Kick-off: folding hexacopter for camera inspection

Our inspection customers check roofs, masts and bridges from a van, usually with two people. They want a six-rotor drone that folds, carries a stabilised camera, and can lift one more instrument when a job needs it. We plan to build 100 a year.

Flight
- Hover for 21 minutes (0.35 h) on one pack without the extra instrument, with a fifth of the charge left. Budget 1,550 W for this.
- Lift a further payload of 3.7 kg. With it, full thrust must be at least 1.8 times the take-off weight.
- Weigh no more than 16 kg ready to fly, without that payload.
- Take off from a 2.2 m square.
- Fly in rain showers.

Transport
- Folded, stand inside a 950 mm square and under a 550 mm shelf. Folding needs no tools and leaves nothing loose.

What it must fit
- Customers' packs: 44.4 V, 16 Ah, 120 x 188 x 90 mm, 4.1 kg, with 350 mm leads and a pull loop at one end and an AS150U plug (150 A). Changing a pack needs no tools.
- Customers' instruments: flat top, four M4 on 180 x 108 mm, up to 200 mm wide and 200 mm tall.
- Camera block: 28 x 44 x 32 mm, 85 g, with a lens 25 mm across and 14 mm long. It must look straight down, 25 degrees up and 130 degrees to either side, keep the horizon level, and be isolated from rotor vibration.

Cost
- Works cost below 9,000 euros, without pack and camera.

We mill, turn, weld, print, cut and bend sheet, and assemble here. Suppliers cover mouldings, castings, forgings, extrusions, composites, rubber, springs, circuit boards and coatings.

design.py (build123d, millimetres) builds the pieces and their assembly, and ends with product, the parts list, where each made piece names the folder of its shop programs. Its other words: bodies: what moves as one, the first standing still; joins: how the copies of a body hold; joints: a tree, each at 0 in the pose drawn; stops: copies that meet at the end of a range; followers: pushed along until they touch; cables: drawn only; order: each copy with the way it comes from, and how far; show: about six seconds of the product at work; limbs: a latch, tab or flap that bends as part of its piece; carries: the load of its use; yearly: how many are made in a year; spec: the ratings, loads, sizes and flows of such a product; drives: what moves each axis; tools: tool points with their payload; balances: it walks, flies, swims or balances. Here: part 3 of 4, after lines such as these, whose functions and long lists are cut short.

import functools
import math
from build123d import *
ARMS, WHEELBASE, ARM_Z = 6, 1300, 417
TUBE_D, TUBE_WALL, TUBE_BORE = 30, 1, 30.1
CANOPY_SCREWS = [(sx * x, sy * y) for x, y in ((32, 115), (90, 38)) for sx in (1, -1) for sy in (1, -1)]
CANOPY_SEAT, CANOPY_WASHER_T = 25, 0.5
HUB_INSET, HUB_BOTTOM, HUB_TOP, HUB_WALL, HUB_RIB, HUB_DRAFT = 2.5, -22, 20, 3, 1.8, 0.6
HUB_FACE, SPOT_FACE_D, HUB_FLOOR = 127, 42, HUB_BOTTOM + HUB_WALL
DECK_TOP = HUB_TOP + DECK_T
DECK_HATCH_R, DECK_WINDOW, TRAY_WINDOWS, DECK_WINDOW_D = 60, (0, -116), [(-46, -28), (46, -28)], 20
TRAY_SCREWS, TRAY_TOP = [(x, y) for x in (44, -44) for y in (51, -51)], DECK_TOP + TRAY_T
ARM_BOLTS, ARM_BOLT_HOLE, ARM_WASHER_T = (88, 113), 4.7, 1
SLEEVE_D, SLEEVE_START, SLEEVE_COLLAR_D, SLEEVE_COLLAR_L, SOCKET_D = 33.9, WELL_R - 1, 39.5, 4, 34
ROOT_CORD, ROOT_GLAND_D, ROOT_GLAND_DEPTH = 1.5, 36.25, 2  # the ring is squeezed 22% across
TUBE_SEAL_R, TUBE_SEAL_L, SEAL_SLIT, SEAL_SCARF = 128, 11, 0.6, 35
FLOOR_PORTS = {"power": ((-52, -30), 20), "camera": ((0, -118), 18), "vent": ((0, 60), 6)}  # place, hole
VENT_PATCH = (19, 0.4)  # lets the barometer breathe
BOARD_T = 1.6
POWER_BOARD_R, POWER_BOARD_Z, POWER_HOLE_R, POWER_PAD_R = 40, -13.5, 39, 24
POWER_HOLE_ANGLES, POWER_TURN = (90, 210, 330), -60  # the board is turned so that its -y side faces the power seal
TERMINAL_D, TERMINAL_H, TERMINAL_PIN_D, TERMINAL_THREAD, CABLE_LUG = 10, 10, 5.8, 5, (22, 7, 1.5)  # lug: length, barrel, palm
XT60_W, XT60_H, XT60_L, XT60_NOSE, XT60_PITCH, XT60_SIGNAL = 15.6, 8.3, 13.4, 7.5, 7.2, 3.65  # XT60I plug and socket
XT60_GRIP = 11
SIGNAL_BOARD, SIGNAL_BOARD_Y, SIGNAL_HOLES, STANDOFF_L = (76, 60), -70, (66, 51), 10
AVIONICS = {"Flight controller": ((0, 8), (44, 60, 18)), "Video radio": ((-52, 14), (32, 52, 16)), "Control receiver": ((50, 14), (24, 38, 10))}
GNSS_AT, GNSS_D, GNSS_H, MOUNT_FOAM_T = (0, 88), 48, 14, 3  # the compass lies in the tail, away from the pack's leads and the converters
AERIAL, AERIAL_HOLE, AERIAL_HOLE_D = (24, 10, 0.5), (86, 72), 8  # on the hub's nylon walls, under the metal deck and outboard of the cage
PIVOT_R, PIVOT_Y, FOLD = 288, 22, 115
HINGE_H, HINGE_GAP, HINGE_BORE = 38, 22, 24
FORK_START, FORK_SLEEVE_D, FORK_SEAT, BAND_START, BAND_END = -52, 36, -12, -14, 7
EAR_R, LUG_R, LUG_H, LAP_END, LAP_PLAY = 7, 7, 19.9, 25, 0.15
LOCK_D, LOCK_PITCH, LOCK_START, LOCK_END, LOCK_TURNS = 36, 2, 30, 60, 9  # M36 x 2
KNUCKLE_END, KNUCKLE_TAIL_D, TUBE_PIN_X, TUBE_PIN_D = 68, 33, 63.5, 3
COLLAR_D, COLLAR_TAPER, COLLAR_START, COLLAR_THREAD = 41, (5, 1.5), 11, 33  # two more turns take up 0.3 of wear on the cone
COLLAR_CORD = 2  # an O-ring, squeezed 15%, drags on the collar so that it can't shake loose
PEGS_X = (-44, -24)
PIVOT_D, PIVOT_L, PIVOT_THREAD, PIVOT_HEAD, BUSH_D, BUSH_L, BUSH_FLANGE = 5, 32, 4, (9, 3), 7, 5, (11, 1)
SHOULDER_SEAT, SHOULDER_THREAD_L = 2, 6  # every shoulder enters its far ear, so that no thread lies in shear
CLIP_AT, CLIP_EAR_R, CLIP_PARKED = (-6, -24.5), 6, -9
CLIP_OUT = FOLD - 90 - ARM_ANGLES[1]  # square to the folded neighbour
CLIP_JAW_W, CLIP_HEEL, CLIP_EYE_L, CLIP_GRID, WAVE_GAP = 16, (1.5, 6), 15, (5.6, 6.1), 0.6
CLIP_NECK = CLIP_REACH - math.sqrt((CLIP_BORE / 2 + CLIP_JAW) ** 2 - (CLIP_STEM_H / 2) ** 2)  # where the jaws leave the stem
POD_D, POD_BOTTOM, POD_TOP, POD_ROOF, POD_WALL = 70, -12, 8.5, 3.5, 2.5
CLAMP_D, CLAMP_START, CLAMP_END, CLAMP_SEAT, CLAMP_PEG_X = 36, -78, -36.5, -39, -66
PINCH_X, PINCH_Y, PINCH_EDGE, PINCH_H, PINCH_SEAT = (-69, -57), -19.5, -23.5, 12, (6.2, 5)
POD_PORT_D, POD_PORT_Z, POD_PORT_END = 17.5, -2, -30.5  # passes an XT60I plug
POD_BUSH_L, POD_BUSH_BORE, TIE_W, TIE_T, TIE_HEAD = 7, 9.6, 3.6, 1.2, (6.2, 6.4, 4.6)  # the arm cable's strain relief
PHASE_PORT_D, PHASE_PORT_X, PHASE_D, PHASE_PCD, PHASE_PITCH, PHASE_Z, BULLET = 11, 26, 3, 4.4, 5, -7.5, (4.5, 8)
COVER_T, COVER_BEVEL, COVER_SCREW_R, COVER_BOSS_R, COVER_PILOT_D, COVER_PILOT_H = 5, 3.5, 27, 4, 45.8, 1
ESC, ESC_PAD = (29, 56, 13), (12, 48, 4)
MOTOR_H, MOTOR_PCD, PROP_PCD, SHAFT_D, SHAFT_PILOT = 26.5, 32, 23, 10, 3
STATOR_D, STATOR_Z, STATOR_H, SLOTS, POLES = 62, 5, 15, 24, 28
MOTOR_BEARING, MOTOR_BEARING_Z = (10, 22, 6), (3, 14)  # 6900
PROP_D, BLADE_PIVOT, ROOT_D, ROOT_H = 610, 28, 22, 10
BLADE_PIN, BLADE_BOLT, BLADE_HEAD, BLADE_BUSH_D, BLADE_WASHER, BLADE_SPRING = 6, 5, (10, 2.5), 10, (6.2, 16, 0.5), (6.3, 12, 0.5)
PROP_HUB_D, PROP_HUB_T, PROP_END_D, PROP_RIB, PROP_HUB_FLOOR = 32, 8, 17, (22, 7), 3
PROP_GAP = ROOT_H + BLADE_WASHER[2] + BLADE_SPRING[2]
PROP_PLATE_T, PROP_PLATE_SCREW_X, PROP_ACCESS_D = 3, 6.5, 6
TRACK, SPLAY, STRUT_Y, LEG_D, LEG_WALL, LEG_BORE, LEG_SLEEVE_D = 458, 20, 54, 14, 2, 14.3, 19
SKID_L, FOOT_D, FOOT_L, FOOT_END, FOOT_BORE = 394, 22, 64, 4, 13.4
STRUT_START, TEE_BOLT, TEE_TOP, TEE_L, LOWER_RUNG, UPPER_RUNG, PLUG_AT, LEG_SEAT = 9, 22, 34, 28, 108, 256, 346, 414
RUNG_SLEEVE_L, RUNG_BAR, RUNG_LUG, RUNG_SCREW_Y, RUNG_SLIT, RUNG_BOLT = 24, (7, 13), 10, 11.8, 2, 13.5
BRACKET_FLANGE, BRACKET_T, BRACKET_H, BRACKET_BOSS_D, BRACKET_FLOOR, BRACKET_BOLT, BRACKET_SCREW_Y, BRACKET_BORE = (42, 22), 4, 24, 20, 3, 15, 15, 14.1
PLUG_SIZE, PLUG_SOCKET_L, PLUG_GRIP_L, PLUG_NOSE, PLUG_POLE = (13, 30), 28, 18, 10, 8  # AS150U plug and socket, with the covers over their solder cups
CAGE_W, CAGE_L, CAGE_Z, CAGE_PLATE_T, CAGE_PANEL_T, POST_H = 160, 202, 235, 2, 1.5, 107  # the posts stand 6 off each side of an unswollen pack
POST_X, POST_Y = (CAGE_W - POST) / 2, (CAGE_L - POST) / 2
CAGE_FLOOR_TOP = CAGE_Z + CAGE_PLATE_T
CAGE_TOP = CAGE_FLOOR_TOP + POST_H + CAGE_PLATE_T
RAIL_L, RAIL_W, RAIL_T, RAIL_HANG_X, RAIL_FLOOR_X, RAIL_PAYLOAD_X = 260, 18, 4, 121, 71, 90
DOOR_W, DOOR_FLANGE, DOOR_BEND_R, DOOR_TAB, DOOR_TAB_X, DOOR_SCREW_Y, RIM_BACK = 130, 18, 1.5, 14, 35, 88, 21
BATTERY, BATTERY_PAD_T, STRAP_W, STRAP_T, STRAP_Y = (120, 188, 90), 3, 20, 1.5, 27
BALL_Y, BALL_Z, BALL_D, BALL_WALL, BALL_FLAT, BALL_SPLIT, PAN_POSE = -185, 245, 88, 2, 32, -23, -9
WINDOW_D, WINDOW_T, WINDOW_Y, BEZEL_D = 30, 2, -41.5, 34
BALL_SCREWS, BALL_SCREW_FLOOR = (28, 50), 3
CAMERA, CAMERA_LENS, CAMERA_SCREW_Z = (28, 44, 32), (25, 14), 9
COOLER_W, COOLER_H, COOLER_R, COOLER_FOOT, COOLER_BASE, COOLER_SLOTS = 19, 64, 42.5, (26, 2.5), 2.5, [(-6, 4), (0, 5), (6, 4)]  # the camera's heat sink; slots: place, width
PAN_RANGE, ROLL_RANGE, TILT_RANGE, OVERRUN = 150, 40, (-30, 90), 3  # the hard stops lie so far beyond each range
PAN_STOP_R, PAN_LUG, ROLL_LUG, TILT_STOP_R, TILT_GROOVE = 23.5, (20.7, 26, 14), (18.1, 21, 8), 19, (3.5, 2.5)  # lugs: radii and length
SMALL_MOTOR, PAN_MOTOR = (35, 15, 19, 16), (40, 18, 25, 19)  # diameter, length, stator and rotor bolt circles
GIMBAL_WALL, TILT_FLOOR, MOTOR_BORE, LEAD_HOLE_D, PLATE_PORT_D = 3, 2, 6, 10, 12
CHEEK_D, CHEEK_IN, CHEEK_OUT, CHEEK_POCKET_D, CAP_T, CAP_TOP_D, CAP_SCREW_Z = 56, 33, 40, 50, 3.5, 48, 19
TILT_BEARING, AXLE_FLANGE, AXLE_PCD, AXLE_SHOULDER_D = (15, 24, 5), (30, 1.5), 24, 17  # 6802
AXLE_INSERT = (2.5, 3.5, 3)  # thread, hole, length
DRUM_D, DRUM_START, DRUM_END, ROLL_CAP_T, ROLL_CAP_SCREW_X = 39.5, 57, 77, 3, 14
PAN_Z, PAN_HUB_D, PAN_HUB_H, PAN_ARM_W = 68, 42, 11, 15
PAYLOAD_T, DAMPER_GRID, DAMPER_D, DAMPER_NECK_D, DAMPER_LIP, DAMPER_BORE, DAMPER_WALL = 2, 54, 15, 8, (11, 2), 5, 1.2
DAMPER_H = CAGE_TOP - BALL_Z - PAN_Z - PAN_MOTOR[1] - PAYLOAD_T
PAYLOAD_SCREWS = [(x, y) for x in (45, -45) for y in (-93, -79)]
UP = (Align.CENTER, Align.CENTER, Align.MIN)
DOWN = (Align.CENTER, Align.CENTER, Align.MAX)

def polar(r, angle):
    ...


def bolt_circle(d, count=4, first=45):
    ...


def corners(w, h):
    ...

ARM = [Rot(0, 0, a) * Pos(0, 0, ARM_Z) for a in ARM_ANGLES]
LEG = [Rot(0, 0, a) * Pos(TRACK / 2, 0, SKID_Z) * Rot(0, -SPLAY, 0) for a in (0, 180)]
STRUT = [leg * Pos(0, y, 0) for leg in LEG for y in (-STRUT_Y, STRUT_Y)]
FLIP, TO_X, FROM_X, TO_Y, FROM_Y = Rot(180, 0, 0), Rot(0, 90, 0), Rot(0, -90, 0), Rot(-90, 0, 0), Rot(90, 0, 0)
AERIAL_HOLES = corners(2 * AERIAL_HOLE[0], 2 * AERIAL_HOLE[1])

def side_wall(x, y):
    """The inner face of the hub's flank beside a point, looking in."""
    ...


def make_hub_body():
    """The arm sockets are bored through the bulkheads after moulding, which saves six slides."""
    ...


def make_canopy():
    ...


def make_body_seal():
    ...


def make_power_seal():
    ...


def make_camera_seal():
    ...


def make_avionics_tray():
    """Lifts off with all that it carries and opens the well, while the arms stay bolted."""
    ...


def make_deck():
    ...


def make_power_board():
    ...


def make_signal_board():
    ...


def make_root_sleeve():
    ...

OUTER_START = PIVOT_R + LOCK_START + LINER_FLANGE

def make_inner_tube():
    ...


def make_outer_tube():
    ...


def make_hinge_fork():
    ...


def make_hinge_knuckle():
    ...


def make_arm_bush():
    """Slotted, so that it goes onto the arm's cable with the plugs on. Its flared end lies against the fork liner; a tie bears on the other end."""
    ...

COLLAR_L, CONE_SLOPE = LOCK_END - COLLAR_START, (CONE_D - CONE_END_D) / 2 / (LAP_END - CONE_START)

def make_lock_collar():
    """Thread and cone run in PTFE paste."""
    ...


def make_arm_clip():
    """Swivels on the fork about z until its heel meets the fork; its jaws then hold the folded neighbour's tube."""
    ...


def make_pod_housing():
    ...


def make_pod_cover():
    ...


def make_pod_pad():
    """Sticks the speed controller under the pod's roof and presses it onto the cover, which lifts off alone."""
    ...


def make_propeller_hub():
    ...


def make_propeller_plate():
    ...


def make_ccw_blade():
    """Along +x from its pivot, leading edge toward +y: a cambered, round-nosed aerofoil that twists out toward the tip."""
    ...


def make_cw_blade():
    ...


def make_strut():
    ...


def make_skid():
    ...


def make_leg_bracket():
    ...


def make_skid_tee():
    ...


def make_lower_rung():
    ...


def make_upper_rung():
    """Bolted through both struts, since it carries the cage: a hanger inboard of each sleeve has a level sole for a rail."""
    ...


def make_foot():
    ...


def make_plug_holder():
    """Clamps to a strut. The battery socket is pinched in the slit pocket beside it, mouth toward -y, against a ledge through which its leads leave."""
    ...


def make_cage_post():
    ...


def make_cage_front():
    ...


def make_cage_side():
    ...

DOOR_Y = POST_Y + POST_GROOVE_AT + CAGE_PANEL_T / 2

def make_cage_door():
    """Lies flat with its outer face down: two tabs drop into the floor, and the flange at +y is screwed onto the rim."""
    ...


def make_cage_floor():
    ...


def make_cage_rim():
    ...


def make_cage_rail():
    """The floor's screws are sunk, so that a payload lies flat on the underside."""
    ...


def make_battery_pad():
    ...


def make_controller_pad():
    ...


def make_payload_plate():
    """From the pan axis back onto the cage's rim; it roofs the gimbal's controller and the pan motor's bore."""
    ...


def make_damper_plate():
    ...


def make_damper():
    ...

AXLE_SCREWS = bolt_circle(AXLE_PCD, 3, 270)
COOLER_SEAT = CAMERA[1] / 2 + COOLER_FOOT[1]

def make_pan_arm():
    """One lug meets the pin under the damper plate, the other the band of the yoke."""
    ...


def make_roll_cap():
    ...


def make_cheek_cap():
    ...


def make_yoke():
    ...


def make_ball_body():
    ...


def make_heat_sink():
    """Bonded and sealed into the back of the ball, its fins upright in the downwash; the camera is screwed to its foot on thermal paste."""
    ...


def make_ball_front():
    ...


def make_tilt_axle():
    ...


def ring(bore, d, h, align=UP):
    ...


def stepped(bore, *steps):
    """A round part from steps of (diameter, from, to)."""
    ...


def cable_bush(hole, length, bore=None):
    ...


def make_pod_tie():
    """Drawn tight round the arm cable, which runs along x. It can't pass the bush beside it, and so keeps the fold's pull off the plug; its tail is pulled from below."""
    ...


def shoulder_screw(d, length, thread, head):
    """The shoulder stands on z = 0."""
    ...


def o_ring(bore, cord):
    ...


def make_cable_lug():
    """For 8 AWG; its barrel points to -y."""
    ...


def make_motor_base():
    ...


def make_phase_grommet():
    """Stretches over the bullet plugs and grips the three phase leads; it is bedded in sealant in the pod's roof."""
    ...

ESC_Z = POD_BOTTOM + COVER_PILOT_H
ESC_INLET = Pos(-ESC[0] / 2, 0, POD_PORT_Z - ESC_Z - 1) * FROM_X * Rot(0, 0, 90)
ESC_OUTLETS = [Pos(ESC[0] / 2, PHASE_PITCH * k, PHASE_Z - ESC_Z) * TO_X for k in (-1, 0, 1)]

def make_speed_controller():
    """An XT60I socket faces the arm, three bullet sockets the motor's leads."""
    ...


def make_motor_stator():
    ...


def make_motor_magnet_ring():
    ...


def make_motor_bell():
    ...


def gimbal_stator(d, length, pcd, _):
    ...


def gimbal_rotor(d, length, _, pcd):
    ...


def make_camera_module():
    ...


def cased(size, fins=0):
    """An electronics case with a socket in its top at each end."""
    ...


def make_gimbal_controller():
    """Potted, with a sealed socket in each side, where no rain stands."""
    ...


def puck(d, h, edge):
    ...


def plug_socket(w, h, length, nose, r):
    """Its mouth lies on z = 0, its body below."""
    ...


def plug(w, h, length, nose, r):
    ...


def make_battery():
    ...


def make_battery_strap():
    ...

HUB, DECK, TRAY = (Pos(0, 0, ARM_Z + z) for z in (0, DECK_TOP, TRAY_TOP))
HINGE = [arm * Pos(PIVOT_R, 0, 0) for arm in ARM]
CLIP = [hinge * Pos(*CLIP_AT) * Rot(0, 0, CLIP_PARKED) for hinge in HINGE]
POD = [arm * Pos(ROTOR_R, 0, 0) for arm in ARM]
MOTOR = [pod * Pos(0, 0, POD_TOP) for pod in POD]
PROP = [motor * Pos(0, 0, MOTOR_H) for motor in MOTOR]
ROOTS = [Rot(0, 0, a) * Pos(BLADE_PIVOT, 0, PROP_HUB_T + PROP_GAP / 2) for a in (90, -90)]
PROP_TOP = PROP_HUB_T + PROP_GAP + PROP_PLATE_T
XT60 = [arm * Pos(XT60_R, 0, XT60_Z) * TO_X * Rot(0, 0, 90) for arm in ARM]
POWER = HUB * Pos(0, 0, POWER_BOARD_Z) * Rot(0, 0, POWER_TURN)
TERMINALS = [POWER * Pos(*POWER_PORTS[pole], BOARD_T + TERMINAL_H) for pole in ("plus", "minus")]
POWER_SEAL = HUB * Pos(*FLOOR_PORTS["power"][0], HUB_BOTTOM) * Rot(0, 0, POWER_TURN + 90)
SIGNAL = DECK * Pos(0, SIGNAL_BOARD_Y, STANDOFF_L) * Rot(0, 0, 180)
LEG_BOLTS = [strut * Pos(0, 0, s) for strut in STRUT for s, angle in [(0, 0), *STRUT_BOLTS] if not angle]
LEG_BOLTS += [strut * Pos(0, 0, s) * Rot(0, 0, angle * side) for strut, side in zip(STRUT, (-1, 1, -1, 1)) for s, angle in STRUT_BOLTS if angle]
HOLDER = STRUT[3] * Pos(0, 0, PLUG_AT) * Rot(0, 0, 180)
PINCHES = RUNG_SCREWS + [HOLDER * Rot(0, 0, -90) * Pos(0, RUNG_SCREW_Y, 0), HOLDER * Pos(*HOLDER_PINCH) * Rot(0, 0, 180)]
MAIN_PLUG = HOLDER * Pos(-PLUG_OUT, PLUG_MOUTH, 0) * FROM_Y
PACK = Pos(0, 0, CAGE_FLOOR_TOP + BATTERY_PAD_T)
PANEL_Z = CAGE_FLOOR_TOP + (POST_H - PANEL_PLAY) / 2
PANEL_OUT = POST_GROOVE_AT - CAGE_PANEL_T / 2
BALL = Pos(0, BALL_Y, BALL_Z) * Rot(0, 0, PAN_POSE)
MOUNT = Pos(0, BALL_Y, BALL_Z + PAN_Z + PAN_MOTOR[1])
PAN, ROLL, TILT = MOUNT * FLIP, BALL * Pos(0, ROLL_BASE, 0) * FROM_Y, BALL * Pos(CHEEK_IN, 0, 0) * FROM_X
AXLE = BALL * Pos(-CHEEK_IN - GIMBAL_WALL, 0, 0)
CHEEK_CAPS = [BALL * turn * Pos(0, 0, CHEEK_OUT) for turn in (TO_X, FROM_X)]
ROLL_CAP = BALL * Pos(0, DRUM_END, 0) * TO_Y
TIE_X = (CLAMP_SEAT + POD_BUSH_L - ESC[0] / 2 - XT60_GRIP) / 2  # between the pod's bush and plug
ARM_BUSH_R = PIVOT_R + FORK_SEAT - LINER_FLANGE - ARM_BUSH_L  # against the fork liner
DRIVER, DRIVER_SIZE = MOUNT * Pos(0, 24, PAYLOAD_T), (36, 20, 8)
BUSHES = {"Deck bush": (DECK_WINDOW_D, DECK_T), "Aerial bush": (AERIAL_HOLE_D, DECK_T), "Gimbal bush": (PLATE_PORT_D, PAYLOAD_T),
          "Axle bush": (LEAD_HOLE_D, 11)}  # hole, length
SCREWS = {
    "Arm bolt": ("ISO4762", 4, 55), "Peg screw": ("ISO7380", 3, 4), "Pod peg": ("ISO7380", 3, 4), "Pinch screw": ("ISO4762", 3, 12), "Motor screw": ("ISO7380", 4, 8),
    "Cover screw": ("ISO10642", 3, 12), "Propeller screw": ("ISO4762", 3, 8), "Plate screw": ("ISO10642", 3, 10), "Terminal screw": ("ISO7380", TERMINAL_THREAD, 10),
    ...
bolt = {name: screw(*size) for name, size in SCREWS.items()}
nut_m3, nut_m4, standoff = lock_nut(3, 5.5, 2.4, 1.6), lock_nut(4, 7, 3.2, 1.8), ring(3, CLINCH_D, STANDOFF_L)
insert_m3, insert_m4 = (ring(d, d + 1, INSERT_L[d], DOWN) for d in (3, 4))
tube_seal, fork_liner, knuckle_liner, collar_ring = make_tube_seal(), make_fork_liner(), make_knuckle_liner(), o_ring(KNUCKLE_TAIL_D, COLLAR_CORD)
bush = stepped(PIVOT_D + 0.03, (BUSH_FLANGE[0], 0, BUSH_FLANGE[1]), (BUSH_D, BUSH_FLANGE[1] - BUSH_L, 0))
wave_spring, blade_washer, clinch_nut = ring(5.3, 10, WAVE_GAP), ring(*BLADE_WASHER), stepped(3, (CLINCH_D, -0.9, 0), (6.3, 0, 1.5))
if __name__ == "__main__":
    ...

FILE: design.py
    root_sleeve, root_seal, inner_tube, outer_tube = make_root_sleeve(), o_ring(SOCKET_D, ROOT_CORD), make_inner_tube(), make_outer_tube()
    fork, knuckle, collar, clip = make_hinge_fork(), make_hinge_knuckle(), make_lock_collar(), make_arm_clip()
    hinge_screw = shoulder_screw(PIVOT_D, PIVOT_L, PIVOT_THREAD, PIVOT_HEAD)
    blade_screw = shoulder_screw(BLADE_PIN, SHOULDER_SEAT + PROP_GAP + PROP_PLATE_T, BLADE_BOLT, BLADE_HEAD)
    blade_bush, blade_spring = ring(BLADE_PIN + 0.02, BLADE_BUSH_D, ROOT_H), ring(*BLADE_SPRING)
    terminal = stepped(TERMINAL_THREAD, (TERMINAL_D, -TERMINAL_H, 0), (TERMINAL_PIN_D, -TERMINAL_H - BOARD_T, -TERMINAL_H))
    cable_lug, arm_bush, pod_tie, aerial, phase_plug = make_cable_lug(), make_arm_bush(), make_pod_tie(), Box(*AERIAL, align=UP), stepped(0, (BULLET[0], -BULLET[1], 1))
    housing, cover, esc, pod_pad, grommet = make_pod_housing(), make_pod_cover(), make_speed_controller(), make_pod_pad(), make_phase_grommet()
    motor_base, stator, magnets, bell, motor_bearing = make_motor_base(), make_motor_stator(), make_motor_magnet_ring(), make_motor_bell(), ring(*MOTOR_BEARING)
    prop_hub, prop_plate, ccw_blade, cw_blade = make_propeller_hub(), make_propeller_plate(), make_ccw_blade(), make_cw_blade()
    arm_socket, arm_plug = plug_socket(XT60_W, XT60_H, XT60_L, XT60_NOSE, 1), plug(XT60_W, XT60_H, XT60_GRIP, XT60_NOSE, 1)
    strut, skid, tee, foot, bracket = make_strut(), make_skid(), make_skid_tee(), make_foot(), make_leg_bracket()
    lower_rung, upper_rung, post, side, rail = make_lower_rung(), make_upper_rung(), make_cage_post(), make_cage_side(), make_cage_rail()
    damper, cheek_cap, small_stator, small_rotor = make_damper(), make_cheek_cap(), gimbal_stator(*SMALL_MOTOR), gimbal_rotor(*SMALL_MOTOR)

    assembly = Compound(children=[
        HUB * make_hub_body(),  # Hub body-1
        *[POWER * Pos(*polar(POWER_HOLE_R, a)) * insert_m3 for a in POWER_HOLE_ANGLES],  # Board insert
        *[s * Pos(0, y, LEG_SEAT) * FLIP * insert_m4 for s in STRUT for y in (-BRACKET_SCREW_Y, BRACKET_SCREW_Y)],  # Leg insert
        POWER_SEAL * make_power_seal(),  # Power seal-1
        HUB * Pos(*FLOOR_PORTS["camera"][0], HUB_BOTTOM) * make_camera_seal(),  # Camera seal-1
        HUB * Pos(*FLOOR_PORTS["vent"][0], HUB_FLOOR) * stepped(0, (VENT_PATCH[0], 0, VENT_PATCH[1])),  # Vent patch-1
        POWER * make_power_board(),  # Power board-1
        *[POWER * Pos(*polar(POWER_HOLE_R, a), BOARD_T) * bolt["Power board screw"] for a in POWER_HOLE_ANGLES],  # Power board screw
        *[p * terminal for p in TERMINALS],  # Power terminal
        *[p * cable_lug for p in TERMINALS],  # Cable lug
        *[p * Pos(0, 0, CABLE_LUG[2]) * bolt["Terminal screw"] for p in TERMINALS],  # Terminal screw
        *[p * arm_socket for p in XT60],  # Arm socket
        *[p * arm_plug for p in XT60],  # Arm plug
        HUB * Pos(0, 0, HUB_TOP) * make_deck(),  # Deck-1
        *[HUB * Pos(*p, HUB_TOP) * FLIP * clinch_nut for p in CANOPY_SCREWS + TRAY_SCREWS],  # Deck nut
        DECK * make_avionics_tray(),  # Avionics tray-1
        *[TRAY * Pos(*p) * bolt["Tray screw"] for p in TRAY_SCREWS],  # Tray screw
        *[p * cable_bush(*BUSHES["Deck bush"]) for p in (*[TRAY * Pos(*q) for q in TRAY_WINDOWS], DECK * Pos(*DECK_WINDOW))],  # Deck bush
        *[DECK * Pos(*p) * cable_bush(*BUSHES["Aerial bush"]) for p in AERIAL_HOLES],  # Aerial bush
        *[HUB * side_wall(*p) * aerial for p in AERIAL_HOLES],  # Aerial
        *[arm * Pos(r, 0, HUB_BOTTOM - ARM_WASHER_T) * ring(4.1, 9, ARM_WASHER_T) for arm in ARM for r in ARM_BOLTS],  # Arm washer
        *[arm * Pos(r, 0, HUB_BOTTOM - ARM_WASHER_T) * FLIP * bolt["Arm bolt"] for arm in ARM for r in ARM_BOLTS],  # Arm bolt
        *[arm * Pos(r, 0, DECK_TOP) * nut_m4 for arm in ARM for r in ARM_BOLTS],  # Arm nut
        *[SIGNAL * Pos(*p, -STANDOFF_L) * standoff for p in corners(*SIGNAL_HOLES)],  # Standoff
        SIGNAL * make_signal_board(),  # Signal board-1
        *[SIGNAL * Pos(*p, BOARD_T) * bolt["Signal board screw"] for p in corners(*SIGNAL_HOLES)],  # Signal board screw
        TRAY * Pos(*AVIONICS["Flight controller"][0]) * make_controller_pad(),  # Controller pad-1
        TRAY * Pos(*AVIONICS["Flight controller"][0], MOUNT_FOAM_T) * cased(AVIONICS["Flight controller"][1]),  # Flight controller-1
        TRAY * Pos(*AVIONICS["Video radio"][0]) * cased(AVIONICS["Video radio"][1], 6),  # Video radio-1
        TRAY * Pos(*AVIONICS["Control receiver"][0]) * cased(AVIONICS["Control receiver"][1]),  # Control receiver-1
        TRAY * Pos(*GNSS_AT) * puck(GNSS_D, GNSS_H, 4),  # Satellite receiver-1
        HUB * Pos(0, 0, HUB_TOP) * make_body_seal(),  # Body seal-1
        HUB * make_canopy(),  # Canopy-1
        *[HUB * Pos(*p, CANOPY_SEAT) * ring(3.2, 7, CANOPY_WASHER_T) for p in CANOPY_SCREWS],  # Canopy washer
        *[HUB * Pos(*p, CANOPY_SEAT + CANOPY_WASHER_T) * bolt["Canopy screw"] for p in CANOPY_SCREWS],  # Canopy screw

        *[arm * Pos(SLEEVE_START, 0, 0) * TO_X * root_sleeve for arm in ARM],  # Root sleeve
        *[arm * Pos(HUB_FACE - ROOT_GLAND_DEPTH / 2, 0, 0) * TO_X * root_seal for arm in ARM],  # Root seal
        *[arm * Pos(SLEEVE_START, 0, 0) * TO_X * inner_tube for arm in ARM],  # Inner tube
        *[arm * Pos(TUBE_SEAL_R, 0, 0) * TO_X * tube_seal for arm in ARM],  # Tube seal
        *[h * fork for h in HINGE],  # Hinge fork
        *[h * Pos(FORK_SEAT, 0, 0) * TO_X * fork_liner for h in HINGE],  # Fork liner
        *[arm * Pos(ARM_BUSH_R, 0, 0) * TO_X * arm_bush for arm in ARM],  # Arm bush
        *[arm * Pos(ARM_BUSH_R - TIE_HEAD[0] / 2, 0, 0) * pod_tie for arm in ARM],  # Arm tie
        *[h * Rot(a, 0, 0) * Pos(x, 0, FORK_SLEEVE_D / 2) * bolt["Peg screw"] for h in HINGE for a in (0, 90, 180, 270) for x in PEGS_X],  # Peg screw
        *[h * knuckle for h in HINGE],  # Hinge knuckle
        *[h * Pos(LOCK_START, 0, 0) * FROM_X * knuckle_liner for h in HINGE],  # Knuckle liner
        *[h * Pos(LAP_END + 1 + COLLAR_CORD / 2, 0, 0) * TO_X * collar_ring for h in HINGE],  # Collar ring
        *[h * Pos(0, PIVOT_Y, 0) * Rot(a, 0, 0) * Pos(0, 0, LUG_H / 2) * bush for h in HINGE for a in (0, 180)],  # Pivot bush
        *[h * Pos(0, PIVOT_Y, HINGE_H / 2 - PIVOT_L) * hinge_screw for h in HINGE],  # Pivot screw
        *[h * Pos(COLLAR_START, 0, 0) * TO_X * collar for h in HINGE],  # Lock collar
        *[p * clip for p in CLIP],  # Arm clip
        *[h * Pos(*CLIP_AT, HINGE_GAP / 2 - WAVE_GAP) * wave_spring for h in HINGE],  # Wave spring
        *[h * Pos(*CLIP_AT, HINGE_H / 2 - PIVOT_L) * hinge_screw for h in HINGE],  # Clip screw
        *[arm * Pos(OUTER_START, 0, 0) * TO_X * outer_tube for arm in ARM],  # Outer tube
        *[h * Pos(TUBE_PIN_X, 0, -16) * ring(1.8, TUBE_PIN_D, 32) for h in HINGE],  # Tube pin

        *[p * housing for p in POD],  # Pod housing

        *[p * Pos(CLAMP_SEAT, 0, POD_PORT_Z) * FROM_X * cable_bush(POD_PORT_D, POD_BUSH_L, POD_BUSH_BORE) for p in POD],  # Pod bush
        *[p * Pos(TIE_X, 0, POD_PORT_Z - 1) * pod_tie for p in POD],  # Pod tie
        *[p * Pos(CLAMP_PEG_X, 0, CLAMP_D / 2) * bolt["Pod peg"] for p in POD],  # Pod peg
        *[p * Pos(x, PINCH_Y, PINCH_SEAT[1]) * bolt["Pinch screw"] for p in POD for x in PINCH_X],  # Pinch screw
        *[p * Pos(0, 0, POD_BOTTOM) * cover for p in POD],  # Pod cover
        *[p * Pos(*q, POD_BOTTOM - COVER_T) * FLIP * bolt["Cover screw"] for p in POD for q in bolt_circle(2 * COVER_SCREW_R)],  # Cover screw
        *[p * Pos(0, 0, POD_TOP - POD_ROOF - ESC_PAD[2]) * pod_pad for p in POD],  # Pod pad
        *[p * Pos(0, 0, ESC_Z) * esc for p in POD],  # Speed controller
        *[p * Pos(0, 0, ESC_Z) * ESC_INLET * arm_plug for p in POD],  # Pod plug
        *[p * Pos(0, 0, ESC_Z) * outlet * phase_plug for p in POD for outlet in ESC_OUTLETS],  # Phase plug
        *[m * Pos(PHASE_PORT_X, 0, 0) * grommet for m in MOTOR],  # Phase grommet
        *[m * motor_base for m in MOTOR],  # Motor base
        *[m * stator for m in MOTOR],  # Motor stator
        *[m * Pos(0, 0, z) * motor_bearing for m in MOTOR for z in MOTOR_BEARING_Z],  # Motor bearing
        *[m * bell for m in MOTOR],  # Motor bell
        *[m * magnets for m in MOTOR],  # Motor magnet ring
        *[m * Pos(*q, -POD_ROOF) * FLIP * bolt["Motor screw"] for m in MOTOR for q in bolt_circle(MOTOR_PCD)],  # Motor screw
        *[p * prop_hub for p in PROP],  # Propeller hub
        *[p * Pos(*q, PROP_HUB_FLOOR) * bolt["Propeller screw"] for p in PROP for q in bolt_circle(PROP_PCD)],  # Propeller screw
        *[p * root * ccw_blade for p in PROP[1::2] for root in ROOTS],  # CCW blade
        *[p * root * cw_blade for p in PROP[0::2] for root in ROOTS],  # CW blade
        *[p * root * Pos(0, 0, -ROOT_H / 2) * blade_bush for p in PROP for root in ROOTS],  # Blade bush
        *[p * root * Pos(0, 0, -PROP_GAP / 2) * blade_spring for p in PROP for root in ROOTS],  # Blade spring
        *[p * root * Pos(0, 0, ROOT_H / 2) * blade_washer for p in PROP for root in ROOTS],  # Blade washer
        *[p * Pos(0, 0, PROP_HUB_T + PROP_GAP) * prop_plate for p in PROP],  # Propeller plate
        *[p * Pos(x, 0, PROP_TOP) * bolt["Plate screw"] for p in PROP for x in (-PROP_PLATE_SCREW_X, PROP_PLATE_SCREW_X)],  # Plate screw
        *[p * Pos(0, y, PROP_HUB_T - SHOULDER_SEAT) * blade_screw for p in PROP for y in (BLADE_PIVOT, -BLADE_PIVOT)],  # Blade screw

        *[s * Pos(0, 0, STRUT_START) * strut for s in STRUT],  # Strut
        *[leg * Pos(0, -SKID_L / 2, 0) * TO_Y * skid for leg in LEG],  # Skid
        *[s * tee for s in STRUT],  # Skid tee
        *[leg * turn * Pos(0, 0, -SKID_L / 2 - FOOT_END) * foot for leg in LEG for turn in (TO_Y, FROM_Y)],  # Foot
        *[leg * Pos(0, 0, LOWER_RUNG) * lower_rung for leg in LEG],  # Lower rung
        *[leg * Pos(0, 0, UPPER_RUNG) * upper_rung for leg in LEG],  # Upper rung
        *[s * Pos(0, 0, LEG_SEAT) * FLIP * bracket for s in STRUT],  # Leg bracket
        *[s * Pos(0, y, LEG_SEAT - BRACKET_T) * FLIP * bolt["Bracket screw"] for s in STRUT for y in (-BRACKET_SCREW_Y, BRACKET_SCREW_Y)],  # Bracket screw
        *[p * TO_X * Pos(0, 0, LEG_SLEEVE_D / 2) * bolt["Leg bolt"] for p in LEG_BOLTS],  # Leg bolt
        *[p * FROM_X * Pos(0, 0, LEG_SLEEVE_D / 2) * nut_m3 for p in LEG_BOLTS],  # Leg nut
        *[p * TO_X * Pos(0, 0, RUNG_LUG / 2) * bolt["Rung screw"] for p in PINCHES],  # Rung screw
        *[p * FROM_X * Pos(0, 0, RUNG_LUG / 2) * nut_m3 for p in PINCHES],  # Rung nut
        HOLDER * make_plug_holder(),  # Plug holder-1
        MAIN_PLUG * plug_socket(*PLUG_SIZE, PLUG_SOCKET_L, PLUG_NOSE, 4),  # Battery socket-1
        MAIN_PLUG * plug(*PLUG_SIZE, PLUG_GRIP_L, PLUG_NOSE, 5),  # Battery plug-1

        *[Pos(0, y, CAGE_Z - RAIL_T) * rail for y in (-STRUT_Y, STRUT_Y)],  # Cage rail
        *[Pos(x, y, CAGE_Z) * FLIP * insert_m4 for x in (RAIL_HANG_X, -RAIL_HANG_X) for y in (-STRUT_Y, STRUT_Y)],  # Rail insert
        *[Pos(*p, CAGE_Z - RAIL_T) * FLIP * bolt["Rail screw"] for p in corners(2 * RAIL_HANG_X, 2 * STRUT_Y)],  # Rail screw
        Pos(0, 0, CAGE_Z) * make_cage_floor(),  # Cage floor-1
        *[Pos(*p, CAGE_Z - RAIL_T) * FLIP * bolt["Floor screw"] for p in corners(2 * RAIL_FLOOR_X, 2 * STRUT_Y)],  # Floor screw
        *[Pos(*p, CAGE_FLOOR_TOP) * clinch_nut for p in corners(2 * RAIL_FLOOR_X, 2 * STRUT_Y)],  # Floor nut
        *[Pos(*p, CAGE_FLOOR_TOP) * Rot(0, 0, 90 * k) * post for k, p in enumerate(corners(2 * POST_X, 2 * POST_Y))],  # Cage post
        *[Pos(*p) * end * bolt["Post screw"] for end in (Pos(0, 0, CAGE_Z) * FLIP, Pos(0, 0, CAGE_TOP)) for p in corners(2 * POST_X, 2 * POST_Y)],  # Post screw
        Pos(0, -POST_Y - PANEL_OUT, PANEL_Z) * FROM_Y * make_cage_front(),  # Cage front-1
        *[Rot(0, 0, a) * Pos(0, -POST_X - PANEL_OUT, PANEL_Z) * FROM_Y * side for a in (90, -90)],  # Cage side
        Pos(0, DOOR_Y, CAGE_FLOOR_TOP) * FROM_Y * make_cage_door(),  # Cage door-1
        Pos(0, DOOR_SCREW_Y, CAGE_TOP + CAGE_PANEL_T) * stepped(0, (3, -6, 0), (6, 0, 5), (12, 5, 7.5)),  # Door screw-1
        Pos(0, 0, CAGE_TOP - CAGE_PLATE_T) * make_cage_rim(),  # Cage rim-1
        *[Pos(*p, CAGE_TOP - CAGE_PLATE_T) * FLIP * clinch_nut for p in PAYLOAD_SCREWS + [(0, DOOR_SCREW_Y)]],  # Clinch nut
        Pos(0, 0, CAGE_FLOOR_TOP) * make_battery_pad(),  # Battery pad-1
        PACK * make_battery(),  # Battery-1
        *[Pos(0, y, CAGE_Z) * make_battery_strap() for y in (-STRAP_Y, STRAP_Y)],  # Battery strap

        Pos(0, BALL_Y, CAGE_TOP) * make_payload_plate(),  # Payload plate-1
        *[Pos(*p, CAGE_TOP + PAYLOAD_T) * bolt["Payload screw"] for p in PAYLOAD_SCREWS],  # Payload screw
        *[MOUNT * Pos(*p, PAYLOAD_T + DAMPER_H / 2) * damper for p in corners(DAMPER_GRID, DAMPER_GRID)],  # Damper
        MOUNT * make_damper_plate(),  # Damper plate-1
        MOUNT * Pos(0, 0, PAYLOAD_T) * cable_bush(*BUSHES["Gimbal bush"]),  # Gimbal bush-1
        MOUNT * Pos(0, -PAN_STOP_R, PAYLOAD_T) * FLIP * standoff,  # Pan stop-1
        DRIVER * make_gimbal_controller(),  # Gimbal controller-1
        PAN * gimbal_stator(*PAN_MOTOR),  # Pan stator-1
        PAN * Rot(0, 0, -PAN_POSE) * gimbal_rotor(*PAN_MOTOR),  # Pan rotor-1
        *[MOUNT * Pos(*p, PAYLOAD_T) * bolt["Pan screw"] for p in bolt_circle(PAN_MOTOR[2])],  # Pan screw
        BALL * make_pan_arm(),  # Pan arm-1
        ROLL * small_stator,  # Roll stator-1
        ROLL * small_rotor,  # Roll rotor-1
        ROLL_CAP * make_roll_cap(),  # Roll cap-1
        BALL * make_yoke(),  # Yoke-1
        TILT * small_stator,  # Tilt stator-1
        TILT * small_rotor,  # Tilt rotor-1
        *[BALL * Pos(*p, PAN_Z - GIMBAL_WALL) * FLIP * bolt["Gimbal screw"] for p in bolt_circle(PAN_MOTOR[3])],  # Gimbal screw
        *[m * Pos(*p, -GIMBAL_WALL) * FLIP * bolt["Gimbal screw"] for m in (ROLL, TILT) for p in bolt_circle(SMALL_MOTOR[2])],  # Gimbal screw
        *[ROLL * Pos(*p, SMALL_MOTOR[1] + GIMBAL_WALL) * bolt["Gimbal screw"] for p in bolt_circle(SMALL_MOTOR[3])],  # Gimbal screw
        *[TILT * Pos(*p, SMALL_MOTOR[1] + TILT_FLOOR) * bolt["Tilt screw"] for p in bolt_circle(SMALL_MOTOR[3])],  # Tilt screw
        AXLE * TO_X * make_tilt_axle(),  # Tilt axle-1
        AXLE * FROM_X * Pos(0, 0, AXLE_FLANGE[1]) * cable_bush(*BUSHES["Axle bush"]),  # Axle bush-1
        *[AXLE * TO_X * Pos(*p, -AXLE_FLANGE[1]) * FLIP * bolt["Axle screw"] for p in AXLE_SCREWS],  # Axle screw
        *[AXLE * TO_X * Pos(*p) * FLIP * ring(*AXLE_INSERT, DOWN) for p in AXLE_SCREWS + [(0, -TILT_STOP_R)]],  # Axle insert
        AXLE * TO_X * Pos(0, -TILT_STOP_R) * FLIP * bolt["Tilt stop"],  # Tilt stop-1
        BALL * Pos(-BALL_FLAT, 0, 0) * TO_X * ring(TILT_BEARING[0], 17.9, TILT_BEARING[2]),  # Tilt bearing inner-1
        BALL * Pos(-BALL_FLAT, 0, 0) * TO_X * ring(18, *TILT_BEARING[1:]),  # Tilt bearing outer-1
        *[p * cheek_cap for p in CHEEK_CAPS],  # Cheek cap
        *[p * Pos(x, 0, 1.4) * bolt["Cap screw"] for p in CHEEK_CAPS for x in (-CAP_SCREW_Z, CAP_SCREW_Z)],  # Cap screw
        *[ROLL_CAP * Pos(x, 0, 1.4) * bolt["Cap screw"] for x in (-ROLL_CAP_SCREW_X, ROLL_CAP_SCREW_X)],  # Cap screw
        BALL * make_ball_body(),  # Ball body-1
        BALL * make_camera_module(),  # Camera module-1
        BALL * make_heat_sink(),  # Heat sink-1
        *[BALL * Pos(0, COOLER_SEAT + COOLER_BASE, z) * TO_Y * bolt["Camera screw"] for z in (-CAMERA_SCREW_Z, CAMERA_SCREW_Z)],  # Camera screw
        BALL * make_ball_front(),  # Ball front-1
        BALL * Pos(0, WINDOW_Y, 0) * TO_Y * stepped(0, (WINDOW_D, 0, WINDOW_T)),  # Window-1
        *[BALL * TO_Y * Pos(*p, BALL_SPLIT + BALL_SCREW_FLOOR) * bolt["Shell screw"] for p in corners(*BALL_SCREWS)],  # Shell screw
    ])


# ================================================================ product
X, Y, Z = (1, 0, 0), (0, 1, 0), (0, 0, 1)
BACK_X, BACK_Y, BACK_Z = (-1, 0, 0), (0, -1, 0), (0, 0, -1)
EACH_ARM = range(1, ARMS + 1)


def point(place, *xyz):
    return [round(v, 3) for v in (place * Pos(*xyz)).position]


def way(place, direction):
    return [round(v, 6) for v in ((place * Pos(*direction)).position - place.position).normalized()]


def nth(name, k, each=1):
    """The k-th set of a piece's copies, at so many a set."""
    return [f"{name}-{(k - 1) * each + i + 1}" for i in range(each)]


def one_of(k, *names):
    return [f"{name}-{k}" for name in names]


def blades(k):
    return nth("CW blade" if k % 2 else "CCW blade", (k + 1) // 2, 2)


def following(k):
    return k % ARMS + 1


def tapped(d, pitch, places, z0, z1, male=False):
    return [{"male": male, "d": d, "pitch": pitch, "from": [*p, z0], "to": [*p, z1]} for p in places]


def made(material, finish, *names):
    return {name: {"folder": name.lower().replace(" ", "_"), "material": material, "finish": finish} for name in names}


def unit(name, grams, finish, material, **more):
    return {"bought": name, "grams": grams, "finish": finish, "material": material, **more}


ANODISED, NYLON_BLACK = "black anodised", "#2b2b2d plastic"
OUTRUNNER = "brushless outrunner motor 6215, 170 KV, 50 V 2000 W, 24 slots 28 poles"
PAN_UNIT = "hollow-shaft gimbal motor 3506 with magnetic encoder, 12 V 6 W, 0.2 N m"
SMALL_UNIT = "hollow-shaft gimbal motor 2804 with magnetic encoder, 12 V 4 W, 0.1 N m"
SHOULDER = unit("shoulder screw 5 x 32, M4 x 6, 12.9", 7, "blackened steel", "alloy steel 12.9", threads=tapped(PIVOT_THREAD, 0.7, [(0, 0)], 0, -SHOULDER_THREAD_L, True))

pieces = {
    **made("PA12", NYLON_BLACK, "Skid tee", "Lower rung", "Upper rung", "Plug holder", "Pan arm", "Roll cap", "Yoke", "Cheek cap", "Ball body", "Ball front"),
    **made("PA6-GF30", NYLON_BLACK, "Hub body"),
    **made("PC-ABS", "#b5373a plastic", "Canopy"),
    **made("aluminium 7075-T6", ANODISED, "Inner tube", "Outer tube", "Strut", "Skid", "Hinge fork", "Hinge knuckle", "Propeller hub", "Propeller plate",
           "Lock collar", "Cage rail"),
    **made("aluminium 6061-T6", ANODISED, "Root sleeve", "Pod housing", "Pod cover", "Leg bracket", "Cage floor",
           "Payload plate", "Damper plate", "Tilt axle", "Heat sink"),
    **made("aluminium 5052-H32", ANODISED, "Deck", "Avionics tray", "Cage front", "Cage side", "Cage door", "Cage rim"),
    **made("aluminium 6063-T6", ANODISED, "Cage post"),
    **made("PA6-GF30", "#77787b plastic", "CW blade", "CCW blade"),
    **made("PA6", NYLON_BLACK, "Arm clip"),
    **made("acetal (POM)", NYLON_BLACK, "Fork liner", "Knuckle liner", "Arm bush"),
    **made("rubber EPDM", "black rubber", "Foot"),
    **made("silicone", "black rubber", "Power seal", "Camera seal", "Tube seal"),
    **made("foam", "black foam", "Body seal", "Battery pad", "Controller pad", "Pod pad"),
    **made("FR4", "green", "Power board", "Signal board"),
    **{name: {"bought": f"{kind} {'' if kind == 'TAPPING' else 'M'}{d}x{length}", "finish": "blackened steel"} for name, (kind, d, length) in SCREWS.items()},
    **{name: {"bought": "ISO10511 M3", "finish": "blackened steel"} for name in ("Leg nut", "Rung nut")},
    "Axle insert": {"bought": "INSERT M2.5x3"}, "Arm nut": {"bought": "ISO10511 M4"}, "Clinch nut": {"bought": "CLINCH M3"},
    "Tube pin": unit("coiled spring pin ISO 8750 3 x 32, stainless", 1.1, "steel", "stainless steel"),
    "Deck nut": {"bought": "CLINCH M3"}, "Board insert": {"bought": "INSERT M3x6"}, "Leg insert": {"bought": "INSERT M4x8"}, "Rail insert": {"bought": "INSERT M4x8"},
    "Root seal": {"bought": "ORING 34x1.5"}, "Collar ring": {"bought": "ORING 33x2"},
    "Blade screw": unit("low-head shoulder screw 6 x 16, M5 x 6, 12.9", 6, "blackened steel", "alloy steel 12.9", threads=tapped(BLADE_BOLT, 0.8, [(0, 0)], 0, -SHOULDER_THREAD_L, True)),
    "Blade bush": unit("sintered bronze bush 6 x 10 x 10", 3.4, "bronze", "sintered bronze"),
    "Blade washer": unit("thrust washer 6.2 x 16 x 0.5, PTFE", 0.2, "black plastic", "PTFE"),
    "Blade spring": unit("single-turn wave spring 6.3 x 12, strip 0.25, free height 1.1, 80 N/mm", 0.15, "steel", "stainless spring steel 301", flexible=True),  # drawn flat
    "Tilt bearing inner": {"bought": "BEARING 6802"}, "Tilt bearing outer": {"bought": "BEARING 6802"},
    "Pivot screw": SHOULDER, "Clip screw": SHOULDER,
    "Pivot bush": unit("flanged plain bush 5 x 7 x 5, flange 11, plastic", 0.22, "dark grey plastic", "filled pa6 with solid lubricant"),
    "Floor nut": {"bought": "CLINCH M3"}, **{name: {"bought": f"STANDOFF M3x{STANDOFF_L}", "finish": "blackened steel"} for name in ("Standoff", "Pan stop")},
    **{name: unit(f"split flanged nylon cable bush for a {hole} mm hole, {length} long", 0.3, "black plastic", "PA6") for name, (hole, length) in BUSHES.items()},  # drawn shut
    "Pod bush": unit(f"split flanged nylon cable bush for a {POD_PORT_D} mm hole, {POD_BUSH_L} long, bore {POD_BUSH_BORE}", 1.6, "black plastic", "PA6"),  # drawn shut
    **{name: unit("cable tie 3.6 x 140, nylon, 180 N", 0.7, "black plastic", "pa66", flexible=True) for name in ("Pod tie", "Arm tie")},
    "Wave spring": unit("single-turn wave spring 5.3 x 10, strip 0.2, free height 1.2, 40 N/mm", 0.1, "steel", "stainless spring steel 301", flexible=True),  # drawn flat
    "Door screw": unit("knurled thumb screw DIN 464 M3 x 6, high, with a nylon locking patch", 3.6, "blackened steel", "steel", threads=tapped(3, 0.5, [(0, 0)], 0, -6, True)),
    "Arm washer": unit("sealing washer M4, 4.1 x 9 x 1, steel with a bonded nitrile lip", 0.4, "blackened steel", "steel"),
    "Canopy washer": {"bought": "NYLON M3", "finish": "black plastic"},
    "Damper": unit("hollow gimbal damping ball 15 x 13 for 8 mm holes, 250 g, 3.3 N/mm", 1.4, "black rubber", "silicone"),  # on four, the gimbal swings well under the rotors' speed
    "Motor base": unit(OUTRUNNER, 30, ANODISED, "aluminium", threads=tapped(4, 0.7, bolt_circle(MOTOR_PCD), 0, STATOR_Z)),
    "Motor stator": unit(OUTRUNNER, 195, "copper", "electrical steel and copper"),
    "Motor bearing": unit(OUTRUNNER, 9.5, "steel", "bearing steel"),
    "Motor bell": unit(OUTRUNNER, 45, ANODISED, "aluminium", threads=tapped(3, 0.5, bolt_circle(PROP_PCD), MOTOR_H, MOTOR_H - 6)),
    "Motor magnet ring": unit(OUTRUNNER, 90, "#2b2b2d paint", "steel"),
    "Phase grommet": unit("three-lead silicone grommet for an 11 mm hole", 0.5, "black rubber", "silicone"),
    "Phase plug": unit("3.5 mm gold bullet plug, 60 A", 0.8, "brass", "brass"),
    "Speed controller": unit("potted field-oriented speed controller without heat sink, 12S 50 V 80 A peak", 45, "black plastic", "potted electronics"),
    "Power terminal": unit("solder-in board terminal M5, 10 x 10, tinned brass, 180 A", 5, "tin", "brass", threads=tapped(TERMINAL_THREAD, 0.8, [(0, 0)], 0, -TERMINAL_H)),
    "Cable lug": unit("tubular cable lug 10 mm2, M5, tinned copper", 4, "tin", "copper"),
    "Vent patch": unit("self-adhesive ePTFE pressure vent 19, IP67", 0.1, "white plastic", "PET"),
    "Aerial": unit("self-adhesive flexible 2.4 GHz aerial 24 x 10, with coaxial lead and U.FL plug", 1, "black plastic", "polyimide"),
    "Arm socket": unit("XT60I board connector, right angle, 60 A", 4, "yellow plastic", "PA6"),
    **{name: unit("XT60I cable plug, 60 A", 4, "yellow plastic", "PA6") for name in ("Arm plug", "Pod plug")},
    "Battery socket": unit("AS150U anti-spark cable socket, 150 A", 16, "black plastic", "PA6"),
    "Battery plug": unit("AS150U anti-spark cable plug, 150 A", 14, "#e0cf2a plastic", "PA6"),
    "Battery": unit("lithium polymer battery pack 12S, 44.4 V 16 Ah, 15 C, with protection board, thermistor and pull loop", 4100, "black plastic", "lithium polymer cells"),
    "Battery strap": unit("hook-and-loop battery strap 20 x 500 with buckle", 12, "black fabric", "fabric"),
    "Flight controller": unit("flight controller with gyroscopes, accelerometers and barometer, 5 V 3 W", 75, "dark grey plastic", "ABS"),
    "Video radio": unit("video and telemetry radio with two U.FL aerial sockets, 12 V 6 W", 70, ANODISED, "aluminium"),
    "Control receiver": unit("2.4 GHz control receiver with two U.FL aerial sockets, 5 V 0.5 W", 15, "black plastic", "ABS"),
    "Satellite receiver": unit("satellite receiver with compass, 5 V 0.5 W", 35, "black plastic", "ABS"),
    "Gimbal controller": unit("potted three-axis gimbal controller with sealed sockets, IP67, 12 V 1.5 W, drivers for 3 A", 15, "black plastic", "ABS"),
    "Camera module": unit("10x zoom block camera with inertial sensor, 12 V 3 W", 85, "black plastic", "aluminium", threads=[
        {"male": False, "d": 2.5, "pitch": 0.45, "from": [0, CAMERA[1] / 2, z], "to": [0, CAMERA[1] / 2 - 6, z]} for z in (-CAMERA_SCREW_Z, CAMERA_SCREW_Z)]),
    "Window": unit("coated optical glass window 30 x 2", 3.5, "#7a1c20 glass", "glass"),
    **{f"{axis} {half}": unit(name, grams, ANODISED, "aluminium", threads=tapped(2.5, 0.45, bolt_circle(pcd), z0, z1))
       for axis, name, size, grams in (("Pan", PAN_UNIT, PAN_MOTOR, 40), ("Roll", SMALL_UNIT, SMALL_MOTOR, 25), ("Tilt", SMALL_UNIT, SMALL_MOTOR, 25))
       for half, pcd, z0, z1 in (("stator", size[2], 0, 4), ("rotor", size[3], size[1], size[1] - 3.5))}}
pieces["Lock collar"]["threads"] = tapped(LOCK_D, LOCK_PITCH, [(0, 0)], COLLAR_THREAD - COLLAR_START, COLLAR_L)
pieces["Hinge knuckle"]["threads"] = [{"male": True, "d": LOCK_D, "pitch": LOCK_PITCH, "from": [LOCK_END, 0, 0], "to": [LOCK_START, 0, 0]}]

# "tie": each strap goes round the battery and through two slots in the cage's floor
# Every screw in a tapped hole, insert or clinch nut, but the door's, is set with medium thread locker, which also seals the leg inserts
# At the end of a fold the tube spreads the clip's jaws by 1.8 each (1.1% strain) and snaps in; about 30 N pulls it out again.
# Blades are paired within 0.1 g, and each propeller is balanced on a mandrel in its pilot bore before it goes on.
bodies, joins, joints, stops, drives, limbs, followers = {"frame": []}, [], [], [], [], [], []
UNLOCKED, CLIP_SWING, BLADE_SWING = 360 * LOCK_TURNS, CLIP_PARKED - CLIP_OUT, 129

for k, hinge, prop in zip(EACH_ARM, HINGE, PROP):
    arm, n = f"outer arm {k}", following(k)
    bodies[arm] = [*one_of(k, "Hinge knuckle", "Outer tube", "Tube pin", "Pod housing", "Pod bush", "Pod peg", "Pod cover", "Speed controller", "Motor base", "Motor stator"),
                   *one_of(k, "Knuckle liner", "Collar ring", "Pod pad", "Pod plug", "Pod tie", "Phase grommet"), *nth("Phase plug", k, 3),
                   *nth("Pivot bush", k, 2), *nth("Pinch screw", k, 2), *nth("Motor bearing", k, 2), *nth("Cover screw", k, 4), *nth("Motor screw", k, 4)]
    bodies[f"collar {k}"], bodies[f"clip {k}"] = nth("Lock collar", k), nth("Arm clip", k)
    bodies[f"propeller {k}"] = [*one_of(k, "Motor bell", "Motor magnet ring", "Propeller hub", "Propeller plate"),
                                *nth("Propeller screw", k, 4), *nth("Blade washer", k, 2), *nth("Blade spring", k, 2), *nth("Plate screw", k, 2), *nth("Blade screw", k, 2)]
    joins += [[*one_of(k, "Outer tube", "Hinge knuckle"), "glue"], [*one_of(k, "Inner tube", "Hinge fork"), "glue"], [*one_of(k, "Inner tube", "Root sleeve"), "glue"],
              [*one_of(k, "Tube pin", "Hinge knuckle"), "press"], [*one_of(k, "Pod housing", "Outer tube"), "clamp"],
              [*one_of(k, "Speed controller", "Pod pad"), "glue"], [*one_of(k, "Pod pad", "Pod housing"), "glue"],
              *[[c, f"Speed controller-{k}", "press"] for c in nth("Pod plug", k) + nth("Phase plug", k, 3)],
              [f"Arm socket-{k}", "Power board-1", "solder"], [*one_of(k, "Arm plug", "Arm socket"), "press"], [*one_of(k, "Pod bush", "Pod housing"), "glue"],
              [*one_of(k, "Arm bush", "Inner tube"), "press"],
              [*one_of(k, "Tube seal", "Inner tube"), "press"], [*one_of(k, "Phase grommet", "Pod housing"), "glue"],
              *[[b, f"Hinge knuckle-{k}", "press"] for b in nth("Pivot bush", k, 2)]]
    joints += [
        {"name": f"fold {k}", "type": "hinge", "on": "frame", "moves": arm, "at": point(hinge, 0, PIVOT_Y, 0), "axis": Z, "range": [0, FOLD],
         "holds_by": one_of(k, "Lock collar", "Hinge fork"), "after": {f"lock {k}": UNLOCKED, f"lock {n}": UNLOCKED, f"fold {n}": 65, f"swivel {n}": CLIP_SWING}},
        {"name": f"lock {k}", "type": "screw", "on": arm, "moves": f"collar {k}", "at": point(hinge, LOCK_START, 0, 0), "axis": way(hinge, X), "pitch": LOCK_PITCH,
         "range": [0, 360 * ((LOCK_END - LOCK_START) / LOCK_PITCH + 1)], "comes_out": True, "holds_by": one_of(k, "Collar ring", "Lock collar")},
        {"name": f"swivel {k}", "type": "hinge", "on": "frame", "moves": f"clip {k}", "at": point(hinge, *CLIP_AT, 0), "axis": BACK_Z, "range": [-1, CLIP_SWING],
         "holds_by": one_of(k, "Wave spring", "Arm clip")},
        {"name": f"rotor {k}", "type": "hinge", "on": arm, "moves": f"propeller {k}", "at": point(prop, 0, 0, -10), "axis": BACK_Z if k % 2 else Z}]
    for blade, eye, spring, letter, root in zip(blades(k), nth("Blade bush", k, 2), nth("Blade spring", k, 2), "ab", ROOTS):
        bodies[f"blade {k}{letter}"] = [blade, eye]
        joins.append([eye, blade, "press"])
        joints.append({"name": f"blade fold {k}{letter}", "type": "hinge", "on": f"propeller {k}", "moves": f"blade {k}{letter}", "at": point(prop * root, 0, 0, 0),
                       "axis": Z if letter == "a" else BACK_Z, "range": [-BLADE_SWING, BLADE_SWING], "holds_by": [spring, blade]})
    for jaw, s in ((f"upper jaw {n}", 1), (f"lower jaw {n}", -1)):
        x, (low, high) = CLIP_NECK + 0.1, sorted((s * HINGE_GAP / 2, s * HINGE_GAP))
        limbs.append({"name": jaw, "of": f"Arm clip-{n}", "box": [[x, -CLIP_JAW_W, low], [x + TUBE_D, CLIP_JAW_W, high]],
                      "at": point(CLIP[n - 1], x + 1, 0, s * (HINGE_GAP + 1) / 2), "axis": way(CLIP[n - 1], (0, -s, 0)), "range": [0, 5.5]})
        followers.append({"joint": jaw, "between": [jaw, f"Outer tube-{k}"], "toward": -1})
    stops += [{"joint": f"fold {k}", "at": 0, "between": one_of(k, "Hinge knuckle", "Hinge fork")}, {"joint": f"fold {k}", "at": FOLD, "between": [f"Outer tube-{k}", f"Arm clip-{n}"]},
              {"joint": f"swivel {k}", "at": CLIP_SWING, "between": one_of(k, "Arm clip", "Hinge fork")}]
    drives.append({"joint": f"rotor {k}", "by": one_of(k, "Motor stator", "Motor magnet ring"), "rated": 1.4, "peak": 3, "speed": 36000})

bodies["pan arm"] = [*one_of(1, "Pan rotor", "Pan arm", "Roll stator", "Roll cap"), *nth("Gimbal screw", 1, 8), *nth("Cap screw", 3, 2)]
bodies["yoke"] = [*one_of(1, "Roll rotor", "Yoke", "Tilt stator", "Tilt axle", "Axle bush", "Tilt bearing inner"), *nth("Gimbal screw", 2, 8), *nth("Axle screw", 1, 3), *nth("Axle insert", 1, 4),
                  "Tilt stop-1", *nth("Cheek cap", 1, 2), *nth("Cap screw", 1, 4)]
bodies["ball"] = [*one_of(1, "Tilt rotor", "Tilt bearing outer", "Ball body", "Ball front", "Camera module", "Heat sink", "Window"), *nth("Tilt screw", 1, 4),
                  *nth("Camera screw", 1, 2), *nth("Shell screw", 1, 4)]
for name, on, moves, place, axis, limits, rated, peak in (("pan", "frame", "pan arm", PAN, Z, [-PAN_RANGE - PAN_POSE, PAN_RANGE - PAN_POSE], 0.12, 0.2),
                                                          ("roll", "pan arm", "yoke", ROLL, Y, [-ROLL_RANGE, ROLL_RANGE], 0.06, 0.1), ("tilt", "yoke", "ball", TILT, X, TILT_RANGE, 0.06, 0.1)):
    joints.append({"name": name, "type": "hinge", "on": on, "moves": moves, "at": point(place, 0, 0, 6), "axis": way(BALL, axis), "range": limits})
    drives.append({"joint": name, "by": one_of(1, f"{name.title()} stator", f"{name.title()} rotor"), "rated": rated, "peak": peak, "speed": 120})

joins += [
    *[[c, "Hub body-1", "press"] for c in nth("Board insert", 1, 3) + nth("Leg insert", 1, 8)],
    *[[c, "Deck-1", "press"] for c in nth("Deck nut", 1, 12)], *[[c, "Avionics tray-1", "press"] for c in nth("Standoff", 1, 4)],
    *[[c, "Cage floor-1", "press"] for c in nth("Floor nut", 1, 4)], *[[c, "Power board-1", "solder"] for c in nth("Power terminal", 1, 2)],
    *[[c, "Hub body-1", "glue"] for c in ["Vent patch-1", *nth("Aerial", 1, 4)]], *[[c, "Deck-1", "glue"] for c in nth("Aerial bush", 1, 4)],
    ["Pan stop-1", "Damper plate-1", "press"], ["Heat sink-1", "Ball body-1", "glue"],
    *[[c, "Avionics tray-1", "glue"] for c in nth("Deck bush", 1, 2)], ["Deck bush-3", "Deck-1", "glue"],
    ["Gimbal bush-1", "Damper plate-1", "glue"], ["Axle bush-1", "Tilt axle-1", "glue"],
    *[[c, "Hub body-1", "snap"] for c in one_of(1, "Power seal", "Camera seal")],
    *[[c, "Avionics tray-1", "glue"] for c in one_of(1, "Controller pad", "Video radio", "Control receiver", "Satellite receiver")],
    *[[*one_of(1, a, b), "glue"] for a, b in (("Flight controller", "Controller pad"), ("Body seal", "Hub body"), ("Battery pad", "Cage floor"),
                                              ("Gimbal controller", "Damper plate"), ("Window", "Ball front"))],
    *[[c, f"Upper rung-{k}", "press"] for k in (1, 2) for c in nth("Rail insert", k, 2)],
    *[[c, f"Skid-{k}", "press"] for k in (1, 2) for c in nth("Foot", k, 2)],
    *[[f"{rung} rung-{k}", c, "clamp"] for k in (1, 2) for rung in ("Lower", "Upper") for c in nth("Strut", k, 2)],
    *[[c, "Yoke-1", "press"] for c in nth("Axle insert", 1, 4)],
    ["Plug holder-1", "Strut-4", "clamp"], ["Plug holder-1", "Battery socket-1", "clamp"], ["Battery plug-1", "Battery socket-1", "press"],
    *[[c, "Cage rim-1", "press"] for c in nth("Clinch nut", 1, 5)],
    *[[c, "Battery-1", "tie"] for c in nth("Battery strap", 1, 2)],
    *[[c, plate, "snap"] for c in nth("Damper", 1, 4) for plate in one_of(1, "Payload plate", "Damper plate")],
    ["Tilt bearing outer-1", "Ball body-1", "glue"]]


# ---------------------------------------------------------------- order of assembly
def put(copies, direction=None, travel=30, place=Pos()):
    return {"put": [copies] if isinstance(copies, str) else copies, **({"from": way(place, direction), "travel": travel} if direction else {})}


def group(name, *steps):
    return {"group": name, "steps": list(steps)}


order = [
    put("Hub body-1"), put(nth("Board insert", 1, 3), Z, 50), *[put(nth("Leg insert", k, 4), BACK_Z, 30, LEG[k - 1]) for k in (1, 2)],
    put(["Vent patch-1", *nth("Aerial", 1, 4)], Z, 50),
    group("power board", put("Power board-1"), put(nth("Arm socket", 1, ARMS) + nth("Power terminal", 1, 2), Z)), put("@power board", Z, 50), put(nth("Power board screw", 1, 3), Z, 50)]

for k, at in zip(EACH_ARM, ARM):
    order += [
        group(f"controller {k}", put(f"Speed controller-{k}"), put(f"Pod pad-{k}", Z), put(f"Pod plug-{k}", BACK_X, 15, at), put(nth("Phase plug", k, 3), X, 15, at)),
        group(f"pod {k}", put(f"Pod housing-{k}"), put(f"Pod bush-{k}", BACK_X, 55, at), put(f"Phase grommet-{k}", Z),
              put(one_of(k, "Motor base", "Motor stator", "Motor bell", "Motor magnet ring") + nth("Motor bearing", k, 2), Z),
              put(nth("Motor screw", k, 4), BACK_Z, 40), put(f"@controller {k}", BACK_Z), {"put": nth("Pod tie", k), "in_place": "tied"},
              put(f"Pod cover-{k}", BACK_Z), put(nth("Cover screw", k, 4), BACK_Z)),
        group(f"outer half {k}", put(f"Hinge knuckle-{k}"), put(f"Pivot bush-{2 * k - 1}", Z), put(f"Pivot bush-{2 * k}", BACK_Z),
              put(f"Collar ring-{k}", X, 50, at), put(f"Knuckle liner-{k}", X, 80, at), put(f"Outer tube-{k}", X, 50, at),
              put(f"Tube pin-{k}", Z, 40), put(f"Lock collar-{k}", X, 330, at), put(f"@pod {k}", X, 50, at), put(nth("Pod peg", k) + nth("Pinch screw", k, 2), Z)),
        group(f"arm {k}", put(f"Hinge fork-{k}"),
              put(f"Arm clip-{k}", BACK_Y, 30, at), put(f"Wave spring-{k}", BACK_Y, 30, at), put(f"Clip screw-{k}", Z, 45),
              put(f"@outer half {k}", X, 70, at), put(f"Pivot screw-{k}", Z, 45),
              put(f"Fork liner-{k}", BACK_X, 50, at), put(f"Arm bush-{k}", BACK_X, 50, at), {"put": nth("Arm tie", k), "in_place": "tied"},
              put(f"Inner tube-{k}", BACK_X, 50, at), put(f"Root sleeve-{k}", BACK_X, 70, at),
              *[put(nth("Peg screw", 4 * k - 3 + i, 2), Z, 20, at * Rot(90 * i, 0, 0)) for i in range(4)],
              put(f"Tube seal-{k}", BACK_X, 80, at)),
        put(f"Root seal-{k}", X, 20, at), put(f"@arm {k}", X, 80, at), {"put": nth("Arm plug", k), "path": [[8 * v for v in way(at, X)], [0, 0, 50]]}]
order += [
    group("deck", put("Deck-1"), put(nth("Deck nut", 1, 12), BACK_Z), put(["Deck bush-3", *nth("Aerial bush", 1, 4)], Z)),
    put("@deck", Z, 40), put(nth("Arm washer", 1, 2 * ARMS), BACK_Z), put(nth("Arm bolt", 1, 2 * ARMS), BACK_Z, 60), put(nth("Arm nut", 1, 2 * ARMS), Z)]
order.append(group("holder", put("Plug holder-1"), put("Battery socket-1", BACK_Y, 40, HOLDER), put("Rung screw-6", X, 30, PINCHES[5]), put("Rung nut-6", BACK_X, 10, PINCHES[5])))
